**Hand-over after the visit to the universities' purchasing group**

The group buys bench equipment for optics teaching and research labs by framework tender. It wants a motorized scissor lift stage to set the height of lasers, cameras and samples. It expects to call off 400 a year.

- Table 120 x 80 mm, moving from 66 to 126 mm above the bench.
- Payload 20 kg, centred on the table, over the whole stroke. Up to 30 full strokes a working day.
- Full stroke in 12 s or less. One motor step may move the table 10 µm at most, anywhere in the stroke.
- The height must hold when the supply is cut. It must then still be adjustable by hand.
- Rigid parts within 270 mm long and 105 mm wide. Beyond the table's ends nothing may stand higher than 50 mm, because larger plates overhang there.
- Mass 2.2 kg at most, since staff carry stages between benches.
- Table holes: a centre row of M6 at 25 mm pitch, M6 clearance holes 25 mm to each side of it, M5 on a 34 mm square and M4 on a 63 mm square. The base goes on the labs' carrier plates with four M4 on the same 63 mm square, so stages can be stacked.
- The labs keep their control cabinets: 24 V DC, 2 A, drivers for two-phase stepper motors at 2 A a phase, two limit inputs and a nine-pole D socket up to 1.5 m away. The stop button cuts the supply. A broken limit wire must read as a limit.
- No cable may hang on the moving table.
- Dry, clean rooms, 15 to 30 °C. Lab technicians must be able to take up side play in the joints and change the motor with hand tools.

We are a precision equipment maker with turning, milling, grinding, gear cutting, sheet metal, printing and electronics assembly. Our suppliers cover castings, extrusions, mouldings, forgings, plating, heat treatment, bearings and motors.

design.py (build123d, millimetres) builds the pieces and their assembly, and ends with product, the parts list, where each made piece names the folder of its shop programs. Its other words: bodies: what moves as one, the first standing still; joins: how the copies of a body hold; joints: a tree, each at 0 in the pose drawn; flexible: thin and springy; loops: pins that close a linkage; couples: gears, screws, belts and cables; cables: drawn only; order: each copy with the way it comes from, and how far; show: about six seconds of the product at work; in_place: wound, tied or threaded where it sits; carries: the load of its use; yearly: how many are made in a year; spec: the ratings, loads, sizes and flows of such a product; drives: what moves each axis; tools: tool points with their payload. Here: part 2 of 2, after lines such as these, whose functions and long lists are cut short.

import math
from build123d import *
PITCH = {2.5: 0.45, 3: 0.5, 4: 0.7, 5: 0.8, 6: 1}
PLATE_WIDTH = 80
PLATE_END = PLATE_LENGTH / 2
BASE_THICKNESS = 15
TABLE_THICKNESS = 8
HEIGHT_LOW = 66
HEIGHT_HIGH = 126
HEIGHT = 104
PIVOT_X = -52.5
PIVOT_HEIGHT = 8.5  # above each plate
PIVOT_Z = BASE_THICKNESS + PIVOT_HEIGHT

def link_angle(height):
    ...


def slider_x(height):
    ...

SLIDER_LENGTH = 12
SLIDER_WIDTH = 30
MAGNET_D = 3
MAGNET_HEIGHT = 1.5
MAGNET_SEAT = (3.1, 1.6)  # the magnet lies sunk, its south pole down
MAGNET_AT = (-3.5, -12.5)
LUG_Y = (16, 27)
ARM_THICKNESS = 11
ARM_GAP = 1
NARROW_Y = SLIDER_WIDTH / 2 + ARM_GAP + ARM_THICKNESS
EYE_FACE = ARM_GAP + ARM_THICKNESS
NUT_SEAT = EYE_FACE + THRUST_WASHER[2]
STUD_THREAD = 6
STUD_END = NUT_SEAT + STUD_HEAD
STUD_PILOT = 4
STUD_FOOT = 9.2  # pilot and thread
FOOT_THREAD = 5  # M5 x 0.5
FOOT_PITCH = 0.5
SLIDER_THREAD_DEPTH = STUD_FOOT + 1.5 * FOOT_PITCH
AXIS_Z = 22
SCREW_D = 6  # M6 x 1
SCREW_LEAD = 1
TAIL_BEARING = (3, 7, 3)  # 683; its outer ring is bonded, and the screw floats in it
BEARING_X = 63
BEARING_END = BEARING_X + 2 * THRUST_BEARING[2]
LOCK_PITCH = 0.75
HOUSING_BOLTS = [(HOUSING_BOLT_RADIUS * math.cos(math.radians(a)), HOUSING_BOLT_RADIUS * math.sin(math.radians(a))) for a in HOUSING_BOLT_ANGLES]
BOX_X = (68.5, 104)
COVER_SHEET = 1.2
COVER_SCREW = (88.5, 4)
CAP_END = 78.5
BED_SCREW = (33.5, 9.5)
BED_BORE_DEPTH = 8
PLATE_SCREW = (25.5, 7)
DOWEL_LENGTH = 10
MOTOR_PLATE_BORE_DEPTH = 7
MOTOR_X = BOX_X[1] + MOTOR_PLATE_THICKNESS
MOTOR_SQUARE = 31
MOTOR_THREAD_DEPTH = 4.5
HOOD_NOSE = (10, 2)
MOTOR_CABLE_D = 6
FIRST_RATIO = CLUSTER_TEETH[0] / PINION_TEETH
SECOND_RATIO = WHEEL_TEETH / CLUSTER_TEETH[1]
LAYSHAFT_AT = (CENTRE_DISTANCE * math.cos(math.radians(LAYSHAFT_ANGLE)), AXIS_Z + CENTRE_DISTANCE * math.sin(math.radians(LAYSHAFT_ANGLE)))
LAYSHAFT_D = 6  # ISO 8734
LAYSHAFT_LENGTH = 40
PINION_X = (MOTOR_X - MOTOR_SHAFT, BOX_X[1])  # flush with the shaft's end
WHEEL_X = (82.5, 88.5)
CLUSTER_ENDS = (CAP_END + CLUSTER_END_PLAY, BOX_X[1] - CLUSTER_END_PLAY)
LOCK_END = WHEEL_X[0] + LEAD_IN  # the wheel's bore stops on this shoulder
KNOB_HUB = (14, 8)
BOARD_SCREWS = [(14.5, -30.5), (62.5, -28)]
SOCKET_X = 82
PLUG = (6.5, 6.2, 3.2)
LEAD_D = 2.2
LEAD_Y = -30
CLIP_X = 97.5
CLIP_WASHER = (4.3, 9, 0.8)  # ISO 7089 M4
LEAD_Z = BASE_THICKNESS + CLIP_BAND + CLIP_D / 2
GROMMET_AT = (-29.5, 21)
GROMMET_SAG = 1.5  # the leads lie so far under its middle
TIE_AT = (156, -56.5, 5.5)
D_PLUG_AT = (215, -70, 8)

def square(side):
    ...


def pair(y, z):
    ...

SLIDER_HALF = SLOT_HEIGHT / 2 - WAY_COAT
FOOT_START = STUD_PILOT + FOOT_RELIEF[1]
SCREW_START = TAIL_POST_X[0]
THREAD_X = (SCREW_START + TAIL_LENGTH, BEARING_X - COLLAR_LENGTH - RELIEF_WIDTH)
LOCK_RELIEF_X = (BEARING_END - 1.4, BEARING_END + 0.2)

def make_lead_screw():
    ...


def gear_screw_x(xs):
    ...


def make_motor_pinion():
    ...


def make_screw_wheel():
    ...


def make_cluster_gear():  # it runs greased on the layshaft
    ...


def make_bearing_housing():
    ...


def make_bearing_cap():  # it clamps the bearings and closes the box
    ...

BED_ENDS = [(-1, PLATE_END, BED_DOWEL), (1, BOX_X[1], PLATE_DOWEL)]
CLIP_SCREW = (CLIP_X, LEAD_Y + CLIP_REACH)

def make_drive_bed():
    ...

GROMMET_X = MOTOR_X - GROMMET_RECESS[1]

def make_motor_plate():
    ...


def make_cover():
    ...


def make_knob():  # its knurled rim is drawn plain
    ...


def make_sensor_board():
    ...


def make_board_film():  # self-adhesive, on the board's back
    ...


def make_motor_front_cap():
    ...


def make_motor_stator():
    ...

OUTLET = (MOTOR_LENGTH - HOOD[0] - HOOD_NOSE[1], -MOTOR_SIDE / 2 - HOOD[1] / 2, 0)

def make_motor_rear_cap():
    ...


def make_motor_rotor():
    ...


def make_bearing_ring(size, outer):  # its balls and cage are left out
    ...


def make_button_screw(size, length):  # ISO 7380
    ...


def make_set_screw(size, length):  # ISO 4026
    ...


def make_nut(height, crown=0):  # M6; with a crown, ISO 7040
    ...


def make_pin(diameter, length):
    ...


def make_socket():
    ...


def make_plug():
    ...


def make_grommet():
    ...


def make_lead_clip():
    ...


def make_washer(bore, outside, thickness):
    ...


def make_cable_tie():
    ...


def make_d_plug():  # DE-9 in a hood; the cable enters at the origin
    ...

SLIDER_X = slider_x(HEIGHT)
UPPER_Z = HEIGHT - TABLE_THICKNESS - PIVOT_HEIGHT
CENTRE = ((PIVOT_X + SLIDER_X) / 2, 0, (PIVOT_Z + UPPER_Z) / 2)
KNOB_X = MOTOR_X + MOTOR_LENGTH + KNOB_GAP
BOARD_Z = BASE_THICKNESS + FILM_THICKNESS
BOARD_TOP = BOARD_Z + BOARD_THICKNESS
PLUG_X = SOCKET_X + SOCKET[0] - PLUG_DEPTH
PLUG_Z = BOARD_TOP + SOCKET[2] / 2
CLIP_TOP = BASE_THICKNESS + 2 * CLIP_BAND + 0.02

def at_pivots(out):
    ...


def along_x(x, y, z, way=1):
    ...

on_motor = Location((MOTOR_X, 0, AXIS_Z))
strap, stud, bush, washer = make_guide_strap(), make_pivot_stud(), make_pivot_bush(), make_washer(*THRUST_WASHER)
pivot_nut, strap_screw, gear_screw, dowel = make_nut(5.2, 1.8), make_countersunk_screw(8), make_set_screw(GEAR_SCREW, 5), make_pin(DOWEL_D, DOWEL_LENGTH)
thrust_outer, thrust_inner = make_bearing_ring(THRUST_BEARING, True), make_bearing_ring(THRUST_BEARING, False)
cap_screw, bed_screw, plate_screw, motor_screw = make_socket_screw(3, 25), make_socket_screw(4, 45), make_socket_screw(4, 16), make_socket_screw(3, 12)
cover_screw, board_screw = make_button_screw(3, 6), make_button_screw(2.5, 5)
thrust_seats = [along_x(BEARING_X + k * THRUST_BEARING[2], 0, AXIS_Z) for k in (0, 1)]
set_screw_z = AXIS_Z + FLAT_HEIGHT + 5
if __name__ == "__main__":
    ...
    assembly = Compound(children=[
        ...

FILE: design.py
        Location((SLIDER_X + MAGNET_AT[0], MAGNET_AT[1], PIVOT_Z - SLIDER_HALF + MAGNET_SEAT[1] - MAGNET_HEIGHT)) * make_pin(MAGNET_D, MAGNET_HEIGHT),  # Magnet-1
        *[place * stud for place in at_pivots(0)],  # Pivot stud
        *[place * bush for place in at_pivots(ARM_GAP)],  # Pivot bush
        *[place * washer for place in at_pivots(EYE_FACE)],  # Thrust washer
        *[place * pivot_nut for place in at_pivots(NUT_SEAT)],  # Pivot nut
        Location((0, 0, AXIS_Z)) * make_lead_screw(),  # Lead screw-1
        Location((PLATE_END, 0, AXIS_Z)) * make_bearing_housing(),  # Bearing housing-1
        *[place * thrust_outer for place in thrust_seats],  # Thrust bearing outer ring
        *[place * thrust_inner for place in thrust_seats],  # Thrust bearing inner ring
        along_x(SCREW_START, 0, AXIS_Z) * make_bearing_ring(TAIL_BEARING, True),  # Tail bearing outer ring-1
        along_x(SCREW_START, 0, AXIS_Z) * make_bearing_ring(TAIL_BEARING, False),  # Tail bearing inner ring-1
        along_x(BEARING_END, 0, AXIS_Z) * make_nut(3),  # Bearing nut-1
        Location() * make_bearing_cap(),  # Bearing cap-1
        *[along_x(CAP_END, y, AXIS_Z + z) * cap_screw for y, z in HOUSING_BOLTS],  # Cap screw
        Location() * make_drive_bed(),  # Drive bed-1
        *[along_x(x - side * DOWEL_LENGTH / 2, y, z, side) * dowel for side, x, place in BED_ENDS for y, z in pair(*place)],  # Dowel
        *[along_x(BOX_X[1] - BED_BORE_DEPTH, y, z) * bed_screw for y, z in pair(*BED_SCREW)],  # Bed screw
        Location() * make_motor_plate(),  # Motor plate-1
        *[along_x(MOTOR_X - MOTOR_PLATE_BORE_DEPTH, y, z) * plate_screw for y, z in pair(*PLATE_SCREW)],  # Plate screw
        *[along_x(BOX_X[1] + MOTOR_PLATE_BORE_DEPTH, y, AXIS_Z + z, -1) * motor_screw for y, z in square(MOTOR_SQUARE)],  # Motor screw
        on_motor * make_motor_front_cap(),  # Motor front cap-1
        on_motor * make_motor_stator(),  # Motor stator-1
        on_motor * make_motor_rear_cap(),  # Motor rear cap-1
        on_motor * make_motor_rotor(),  # Motor rotor-1
        Location((0, 0, AXIS_Z)) * make_motor_pinion(),  # Motor pinion-1
        along_x(MOTOR_X, *LAYSHAFT_AT, -1) * make_pin(LAYSHAFT_D, LAYSHAFT_LENGTH),  # Layshaft-1
        Location((0, *LAYSHAFT_AT), (180, 0, 0)) * make_cluster_gear(),  # Cluster gear-1
        Location((0, 0, AXIS_Z)) * make_screw_wheel(),  # Screw wheel-1
        *[Location((gear_screw_x(xs), 0, set_screw_z)) * gear_screw for xs in (WHEEL_X, PINION_X)],  # Gear screw
        Location((KNOB_X, 0, AXIS_Z)) * make_knob(),  # Knob-1
        Location((KNOB_X + KNOB_HUB[1] / 2, 0, set_screw_z)) * make_set_screw(3, 5),  # Set screw-1
        Location() * make_cover(),  # Cover-1
        *[Location((COVER_SCREW[0], side * (PLATE_WIDTH / 2 + COVER_SHEET), COVER_SCREW[1]), (-90 * side, 0, 0)) * cover_screw for side in (-1, 1)],  # Cover screw
        Location((0, 0, BASE_THICKNESS)) * make_board_film(),  # Board film-1
        Location((0, 0, BOARD_Z)) * make_sensor_board(),  # Sensor board-1
        *[Location((x, y, BOARD_TOP)) * board_screw for x, y in BOARD_SCREWS],  # Board screw
        Location((SOCKET_X, LEAD_Y, BOARD_TOP)) * make_socket(),  # Sensor socket-1
        Location((PLUG_X, LEAD_Y, PLUG_Z)) * make_plug(),  # Sensor plug-1
        Location((CLIP_X, LEAD_Y, BASE_THICKNESS), (0, 0, 90)) * make_lead_clip(),  # Lead clip-1
        Location((*CLIP_SCREW, CLIP_TOP)) * make_washer(*CLIP_WASHER),  # Clip washer-1
        Location((*CLIP_SCREW, CLIP_TOP + CLIP_WASHER[2])) * make_button_screw(4, 8),  # Clip screw-1
        along_x(GROMMET_X, *GROMMET_AT) * make_grommet(),  # Grommet-1
        Location(TIE_AT, (0, 0, -20)) * make_cable_tie(),  # Cable tie-1
        Location(D_PLUG_AT) * make_d_plug(),  # Driver plug-1
    ])


def copies(name, *numbers):
    return [f"{name}-{n}" for n in numbers]


def thread(size, start, end, male=False, pitch=None):
    return {"male": male, "d": size, "pitch": pitch or PITCH[size], "from": list(start), "to": list(end)}


def stud_threads(x, z, y, depth):
    return [thread(FOOT_THREAD, (x, side * (y - STUD_PILOT), z), (x, side * (y - depth), z), pitch=FOOT_PITCH) for side in (-1, 1)]


def made(folder, material="aluminium 6061-T6", finish="#262628 anodised", **more):
    return {"folder": folder, "material": material, "finish": finish, **more}


PIVOT_SET = ("Pivot stud", "Thrust washer", "Pivot nut")


def pivot_parts(k):
    return [copy for name in PIVOT_SET for copy in copies(name, 2 * k + 1, 2 * k + 2)]


def put(names, way=None, travel=None):
    return {"put": [names] if isinstance(names, str) else names, **({"from": list(way), "travel": travel} if way else {})}


def pinned(k):
    """Stud, washer and nut on each side of pivot k."""
    return [put(f"{name}-{2 * k + n}", (0, side, 0), 25) for name in PIVOT_SET for n, side in ((1, -1), (2, 1))]


def bushed(*pivots):
    """Bushes are pressed in from between the arms."""
    return [put(f"Pivot bush-{2 * k + n}", (0, -side, 0), 13) for k in pivots for n, side in ((1, -1), (2, 1))]


def lead(offset):
    """A sensor lead from the plug, through clip and grommet, and along the motor cable to the driver plug."""
    return [
        ["frame", [PLUG_X + PLUG[0], LEAD_Y, PLUG_Z + offset], [1, 0, 0]],
        ["frame", [CLIP_X, LEAD_Y, LEAD_Z + offset], [1, 0, 0]],
        ["frame", [GROMMET_X, LEAD_Y, GROMMET_AT[1] - GROMMET_SAG + offset], [1, 0, 0]],
        ["frame", [129, -36.5, 13 + 1.3 * offset], [1, -0.7, -0.7]],
        ["frame", [143, -44, 4.5 + offset], [1, -0.7, -0.25]],
        ["frame", [TIE_AT[0] + 1, TIE_AT[1] + 2.8, TIE_AT[2] + offset], [1, -0.36, 0]],
        ["frame", [185, -63, 3.3 + offset], [1, -0.1, 0]],
        ["frame", [D_PLUG_AT[0], D_PLUG_AT[1] + 4.2, D_PLUG_AT[2] + offset], [1, 0, 0]],
    ]


UP, DOWN, OUT, BACK = (0, 0, 1), (0, 0, -1), (1, 0, 0), (-1, 0, 0)
MOTOR = "NEMA stepper motor 17, 42 x 48, double D shaft 5, side cable outlet, 1.8 degrees, 2 A, 0.55 N m"
THRUST = "angular contact ball bearing 706A, 6 x 17 x 6, matched pair"
RAISE = SLIDER_X - slider_x(HEIGHT_HIGH)
LOWER = SLIDER_X - slider_x(HEIGHT_LOW)
SWING = [link_angle(height) - link_angle(HEIGHT) for height in (HEIGHT_LOW, HEIGHT_HIGH)]

product = {
    "name": "Motorized scissor lift stage, 120 x 80 table, 60 mm lift",
    "yearly": 400,
    "pieces": {
        "Base": made("base", threads=stud_threads(PIVOT_X, PIVOT_Z, LUG_Y[1], LUG_Y[1] - LUG_Y[0])),
        "Table": made("table", threads=stud_threads(PIVOT_X, TABLE_THICKNESS + PIVOT_HEIGHT, LUG_Y[1], LUG_Y[1] - LUG_Y[0])),
        "Guide strap": made("guide_strap"),
        "Inner link": made("inner_link", threads=stud_threads(0, 0, NARROW_Y, ARM_THICKNESS)),
        "Outer link": made("outer_link"),
        "Drive slider": made("drive_slider", "brass C360", "brass", threads=stud_threads(0, 0, SLIDER_WIDTH / 2, SLIDER_THREAD_DEPTH) + [thread(SCREW_D, (-SLIDER_LENGTH / 2, 0, AXIS_Z - PIVOT_Z), (SLIDER_LENGTH / 2, 0, AXIS_Z - PIVOT_Z))]),
        "Upper slider": made("upper_slider", "brass C360", "brass", threads=stud_threads(0, 0, SLIDER_WIDTH / 2, SLIDER_THREAD_DEPTH)),
        "Pivot stud": made("pivot_stud", "alloy steel 42CrMo4", "#dcc088 zinc", threads=[thread(FOOT_THREAD, (0, 0, -STUD_FOOT), (0, 0, -FOOT_START), True, FOOT_PITCH), thread(STUD_THREAD, (0, 0, EYE_FACE), (0, 0, STUD_END), True)]),
        "Pivot bush": made("pivot_bush", "phosphor bronze", "bronze"),
        "Lead screw": made("lead_screw", "alloy steel 42CrMo4", "#b98a55 oiled", threads=[thread(SCREW_D, (THREAD_X[0], 0, 0), (THREAD_X[1], 0, 0), True), thread(SCREW_D, (LOCK_RELIEF_X[1], 0, 0), (LOCK_END, 0, 0), True, LOCK_PITCH)]),
        "Motor pinion": made("motor_pinion", "alloy steel 42CrMo4", "oiled steel"),
        "Cluster gear": made("cluster_gear", "phosphor bronze", "bronze"),
        "Screw wheel": made("screw_wheel", "alloy steel 42CrMo4", "oiled steel"),
        "Bearing housing": made("bearing_housing"),
        "Bearing cap": made("bearing_cap"),
        "Drive bed": made("drive_bed"),
        "Motor plate": made("motor_plate"),
        "Cover": made("cover", "aluminium 5052-H32"),
        "Knob": made("knob"),
        "Sensor board": made("sensor_board", "FR4", "black plastic"),
        "Board film": made("board_film", "PET", "black plastic"),
        "Motor front cap": {"bought": MOTOR, "material": "die-cast aluminium", "finish": "black paint", "grams": 30, "threads": [thread(3, (0, y, z), (MOTOR_THREAD_DEPTH, y, z)) for y, z in square(MOTOR_SQUARE)]},
        "Motor stator": {"bought": MOTOR, "material": "laminated steel", "finish": "black paint", "grams": 225},
        "Motor rear cap": {"bought": MOTOR, "material": "die-cast aluminium", "finish": "black paint", "grams": 35},
        "Motor rotor": {"bought": MOTOR, "material": "steel", "finish": "ground steel", "grams": 85},
        "Layshaft": {"bought": "hardened dowel pin 6 m6 x 40, steel, ISO 8734", "material": "hardened steel, 60 HRC", "finish": "ground steel", "grams": 8.9},
        "Thrust bearing outer ring": {"bought": THRUST, "material": "bearing steel 100Cr6", "finish": "steel", "grams": 4.5},
        "Thrust bearing inner ring": {"bought": THRUST, "material": "bearing steel 100Cr6", "finish": "steel", "grams": 1.5},
        "Tail bearing outer ring": {"bought": "BEARING 683"},
        "Tail bearing inner ring": {"bought": "BEARING 683"},
        "Bearing nut": {"bought": "ISO4035 M6x0.75"},
        "Thrust washer": {"bought": "shim ring 6 x 12 x 0.5, steel, DIN 988", "material": "steel strip, cold rolled", "finish": "blackened steel", "grams": 0.33},
        "Pivot nut": {"bought": "ISO7040 M6", "finish": "#e2e2de zinc"},
        "Strap screw": {"bought": "ISO10642 M3x8", "finish": "blackened steel"},
        "Cap screw": {"bought": "ISO4762 M3x25", "finish": "blackened steel"},
        "Bed screw": {"bought": "ISO4762 M4x45", "finish": "blackened steel"},
        "Plate screw": {"bought": "ISO4762 M4x16", "finish": "blackened steel"},
        "Motor screw": {"bought": "ISO4762 M3x12", "finish": "blackened steel"},
        "Cover screw": {"bought": "ISO7380 M3x6", "finish": "blackened steel"},
        "Clip screw": {"bought": "ISO7380 M4x8", "finish": "blackened steel"},
        "Clip washer": {"bought": "ISO7089 M4"},
        "Board screw": {"bought": "ISO7380 M2.5x5", "finish": "brass"},
        "Set screw": {"bought": "ISO4026 M3x5", "finish": "blackened steel"},
        "Gear screw": {"bought": "ISO4026 M4x5", "finish": "blackened steel"},
        "Dowel": {"bought": "ISO2338 3x10"},
        "Magnet": {"bought": "MAGNET 3x1.5"},
        "Sensor socket": {"bought": "JST GH socket SM04B-GHS-TB, 4 poles, 50 V 1 A", "material": "PA6", "finish": "white plastic", "grams": 0.2},
        "Sensor plug": {"bought": "JST GH plug GHR-04V-S, 4 poles, keyed, 50 V 1 A", "material": "PBT", "finish": "white plastic", "grams": 0.1},
        "Lead clip": {"bought": "nylon P-clip 4 mm, 10 wide, M4, black", "material": "PA6", "finish": "black plastic", "grams": 0.6, "flexible": True},
        "Grommet": {"bought": "rubber grommet for a 12 mm hole, 12 x 8, 1.5 mm panel", "material": "rubber", "finish": "black rubber", "grams": 0.9, "flexible": True},
        "Cable tie": {"bought": "cable tie 2.5 x 100, nylon, 80 N", "material": "PA6", "finish": "white plastic", "grams": 0.3, "flexible": True},
        "Driver plug": {"bought": "D-sub cable plug DE-9 with hood and cable clamp, 9 poles, 5 A", "material": "ABS", "finish": "dark grey plastic", "grams": 20},
    },
    "bodies": {
        "frame": ["Base-1"],
        "spindle": ["Lead screw-1", "Tail bearing inner ring-1", "Bearing nut-1", "Screw wheel-1", "Gear screw-1", *copies("Thrust bearing inner ring", 1, 2)],
        "cluster": ["Cluster gear-1"],
        "rotor": ["Motor rotor-1", "Motor pinion-1", "Gear screw-2", "Knob-1", "Set screw-1"],
        "drive slider": ["Drive slider-1", "Magnet-1", *pivot_parts(1)],
        "inner link": ["Inner link-1", *copies("Pivot bush", 1, 2, 9, 10), *pivot_parts(2)],
        "outer link": ["Outer link-1", *copies("Pivot bush", 3, 4, 5, 6, 7, 8)],
        "table": ["Table-1", "Guide strap-2", *copies("Strap screw", 5, 6, 7, 8), *pivot_parts(3)],
        "upper slider": ["Upper slider-1", *pivot_parts(4)],
    },
    "joins": [
        *[[bush, "Inner link-1", "press"] for bush in copies("Pivot bush", 1, 2, 9, 10)],
        *[[bush, "Outer link-1", "press"] for bush in copies("Pivot bush", 3, 4, 5, 6, 7, 8)],
        *[[dowel, "Drive bed-1", "press"] for dowel in copies("Dowel", 1, 2, 3, 4)],
        ["Layshaft-1", "Motor plate-1", "press"],
        ["Tail bearing outer ring-1", "Base-1", "glue"],
        ["Board film-1", "Sensor board-1", "glue"],
        ["Magnet-1", "Drive slider-1", "glue"],
        ["Sensor socket-1", "Sensor board-1", "solder"],
        ["Sensor plug-1", "Sensor socket-1", "press"],  # it is latched, and comes out with a thumb
    ],
    # Studs, bearing nut and set screws go in with threadlocker, which is not listed as a join
    # Each stud is tightened by its flats to 3.5 N m. Its lock nut is then run up until the greased washer just drags, at about 50 N; wear is taken up in the same way.
    "joints": [
        {"name": "lift", "type": "slide", "on": "frame", "moves": "drive slider", "at": [SLIDER_X, 0, PIVOT_Z], "axis": [-1, 0, 0], "range": [LOWER, RAISE]},
        {"name": "screw", "type": "hinge", "on": "frame", "moves": "spindle", "at": [BEARING_X, 0, AXIS_Z], "axis": [1, 0, 0]},
        {"name": "layshaft", "type": "hinge", "on": "frame", "moves": "cluster", "at": [sum(CLUSTER_ENDS) / 2, *LAYSHAFT_AT], "axis": [1, 0, 0]},
        {"name": "motor", "type": "hinge", "on": "frame", "moves": "rotor", "at": [MOTOR_X, 0, AXIS_Z], "axis": [1, 0, 0]},
        {"name": "lower pivot", "type": "hinge", "on": "frame", "moves": "inner link", "at": [PIVOT_X, 0, PIVOT_Z], "axis": [0, -1, 0], "range": SWING},
        {"name": "centre pivot", "type": "hinge", "on": "inner link", "moves": "outer link", "at": list(CENTRE), "axis": [0, 1, 0], "range": [2 * angle for angle in SWING]},
        {"name": "upper pivot", "type": "hinge", "on": "outer link", "moves": "table", "at": [PIVOT_X, 0, UPPER_Z], "axis": [0, -1, 0], "range": SWING},
        {"name": "upper slide", "type": "slide", "on": "table", "moves": "upper slider", "at": [SLIDER_X, 0, UPPER_Z], "axis": [-1, 0, 0], "range": [LOWER, RAISE]},
    ],
    "loops": [
        {"between": ["outer link", "drive slider"], "at": [SLIDER_X, 0, PIVOT_Z], "axis": [0, 1, 0]},
        {"between": ["inner link", "upper slider"], "at": [SLIDER_X, 0, UPPER_Z], "axis": [0, 1, 0]},
    ],
    "couples": [
        {"follows": "screw", "drive": "lift", "ratio": 360 / SCREW_LEAD, "between": ["Lead screw-1", "Drive slider-1"]},
        {"follows": "layshaft", "drive": "screw", "ratio": -SECOND_RATIO, "between": ["Cluster gear-1", "Screw wheel-1"]},
        {"follows": "motor", "drive": "layshaft", "ratio": -FIRST_RATIO, "between": ["Motor pinion-1", "Cluster gear-1"]},
    ],
    # M6 x 1 at a friction of 0.15 takes 0.63 N mm a newton, and the gears give 3.125 : 1 at 90 %: half the holding torque (0.275 N m) gives 1200 N, the pull-out torque (0.44 N m) 1900 N.
    # With the friction of pivots and slides, 20 kg asks 920 N at the bottom, which is 0.21 N m at the motor. Full speed is 940 rpm; under 80 high the driver runs at half of it.
    "drives": [{"joint": "lift", "by": ["Motor stator-1", "Motor rotor-1"], "rated": 1200, "peak": 1900, "speed": 5, "brake": False}],
    "tools": [{"on": "Table-1", "at": [0, 0, HEIGHT], "payload_kg": 20}],
    "carries": [{"on": ["Table-1"], "newtons": 196}],
    # Supply: 24 V DC, 2 A, from the driver's cabinet, whose stop button cuts it. All cores end in the DE-9 plug (5 A a pin).
    # Motor: chopper driver, 2 A a phase; pins 1 to 4, four cores of 0.5 mm2 in the 6 mm cable. It has no brake or encoder: the screw locks itself.
    # Sensor rail: 24 V, 100 mA at most, fused in the cabinet; pins 5 and 6, through the first lead to J1.4 and J1.3 of the board.
    # Limits: upper and lower Hall switch to the driver's inputs; pins 7 and 8, through the second lead to J1.2 and J1.1. They sink 10 mA while clear.
    # The run to the driver plug is 2 m long, and is drawn short
    "cables": [
        {"d": MOTOR_CABLE_D, "finish": "black rubber", "through": [
            ["frame", [MOTOR_X + OUTLET[0] + HOOD_NOSE[1], OUTLET[1], AXIS_Z], [-1, 0, 0]],
            ["frame", [140, -38, 13.5], [0, -1, -0.55]],
            ["frame", [TIE_AT[0] - 0.4, TIE_AT[1] - 1.2, TIE_AT[2]], [1, -0.36, 0]],
            ["frame", [185, -67.3, 3.3], [1, -0.1, 0]],
            ["frame", list(D_PLUG_AT), [1, 0, 0]],
        ]},
        {"d": LEAD_D, "finish": "black rubber", "through": lead(LEAD_D / 2)},
        {"d": LEAD_D, "finish": "black rubber", "through": lead(-LEAD_D / 2)},
    ],
    "order": [
        put("Base-1"),
        {"group": "slider", "steps": [put("Drive slider-1"), put("Magnet-1", DOWN, 5)]},
        put("@slider", UP, 20),
        put("Guide strap-1", UP, 10),
        put(copies("Strap screw", 1, 2, 3, 4), UP, 10),
        {"group": "bed", "steps": [put("Drive bed-1"), put(copies("Dowel", 1, 2), BACK, 8), put(copies("Dowel", 3, 4), OUT, 8)]},
        put("@bed", OUT, 10),
        put(copies("Bed screw", 1, 2), OUT, 55),
        {"group": "spindle", "steps": [
            put("Lead screw-1"),
            put("Bearing housing-1", BACK, 95),
            put(["Thrust bearing outer ring-1", "Thrust bearing inner ring-1"], OUT, 28),
            put(["Thrust bearing outer ring-2", "Thrust bearing inner ring-2"], OUT, 22),
            put("Bearing nut-1", OUT, 15),
        ]},
        put("@spindle", OUT, 125),
        put("Bearing cap-1", OUT, 40),
        put(copies("Cap screw", 1, 2, 3, 4), OUT, 27),
        put(["Tail bearing outer ring-1", "Tail bearing inner ring-1"], BACK, 8),
        {"group": "board", "steps": [put("Sensor board-1"), put("Sensor socket-1", UP, 5), put("Board film-1", DOWN, 5)]},
        put("@board", (0, -1, 0), 32),
        put(copies("Board screw", 1, 2), UP, 8),
        put("Screw wheel-1", OUT, 18),
        put("Gear screw-1", UP, 8),
        {"group": "motor", "steps": [
            put(["Motor front cap-1", "Motor stator-1", "Motor rear cap-1", "Motor rotor-1"]),
            put("Motor pinion-1", BACK, 16),
            put("Gear screw-2", UP, 8),
            put("Knob-1", OUT, 15),
            put("Set screw-1", UP, 8),
        ]},
        {"group": "drive", "steps": [
            put("Motor plate-1"),
            put("Layshaft-1", BACK, 18),
            put("Grommet-1", OUT, 8),
            put("@motor", OUT, 42),
            put(copies("Motor screw", 1, 2, 3, 4), BACK, 22),
            put("Cluster gear-1", BACK, 28),
        ]},
        put("@drive", OUT, 28),
        put(copies("Plate screw", 1, 2), OUT, 25),
        {"group": "inner", "steps": [put("Inner link-1"), *bushed(0, 4)]},
        {"group": "cross", "steps": [put("Outer link-1"), *bushed(1, 2, 3), put("@inner", (-3, 0, -2), 85), *pinned(2)]},
        put("@cross", UP, 25),
        *pinned(0),
        *pinned(1),
        {"group": "top", "steps": [put("Table-1"), put("Upper slider-1", DOWN, 20), put("Guide strap-2", DOWN, 10), put(copies("Strap screw", 5, 6, 7, 8), DOWN, 10)]},
        put("@top", UP, 25),
        *pinned(3),
        *pinned(4),
        {"put": ["Sensor plug-1"], "path": [[5, 0, 0], [0, GROMMET_AT[0] - LEAD_Y, GROMMET_AT[1] - PLUG_Z], [35, 0, 0]]},
        put("Lead clip-1", UP, 10),
        put("Clip washer-1", UP, 10),
        put("Clip screw-1", UP, 10),
        put("Cover-1", UP, 42),
        put("Cover screw-1", (0, -1, 0), 8),
        put("Cover screw-2", (0, 1, 0), 8),
        put("Driver plug-1", UP, 20),
        {"put": ["Cable tie-1"], "in_place": "tied"},
    ],
    "show": [
        {"move": {"lift": RAISE}, "seconds": 1.5},
        {"move": {"lift": LOWER}, "seconds": 3},
        {"move": {"lift": 0}, "seconds": 1.5},
    ],
    "spec": {
        "grams": 1900,
        "volts": 24,
        "watts": 12,
        "mates": [["Motor plate-1", "NEMA 17"], ["Table-1", "M6"]],
        "loads": [{"on": "Table-1", "newtons": 196, "way": [0, 0, -1], "at": [0, 0, HEIGHT]}],
    },
}
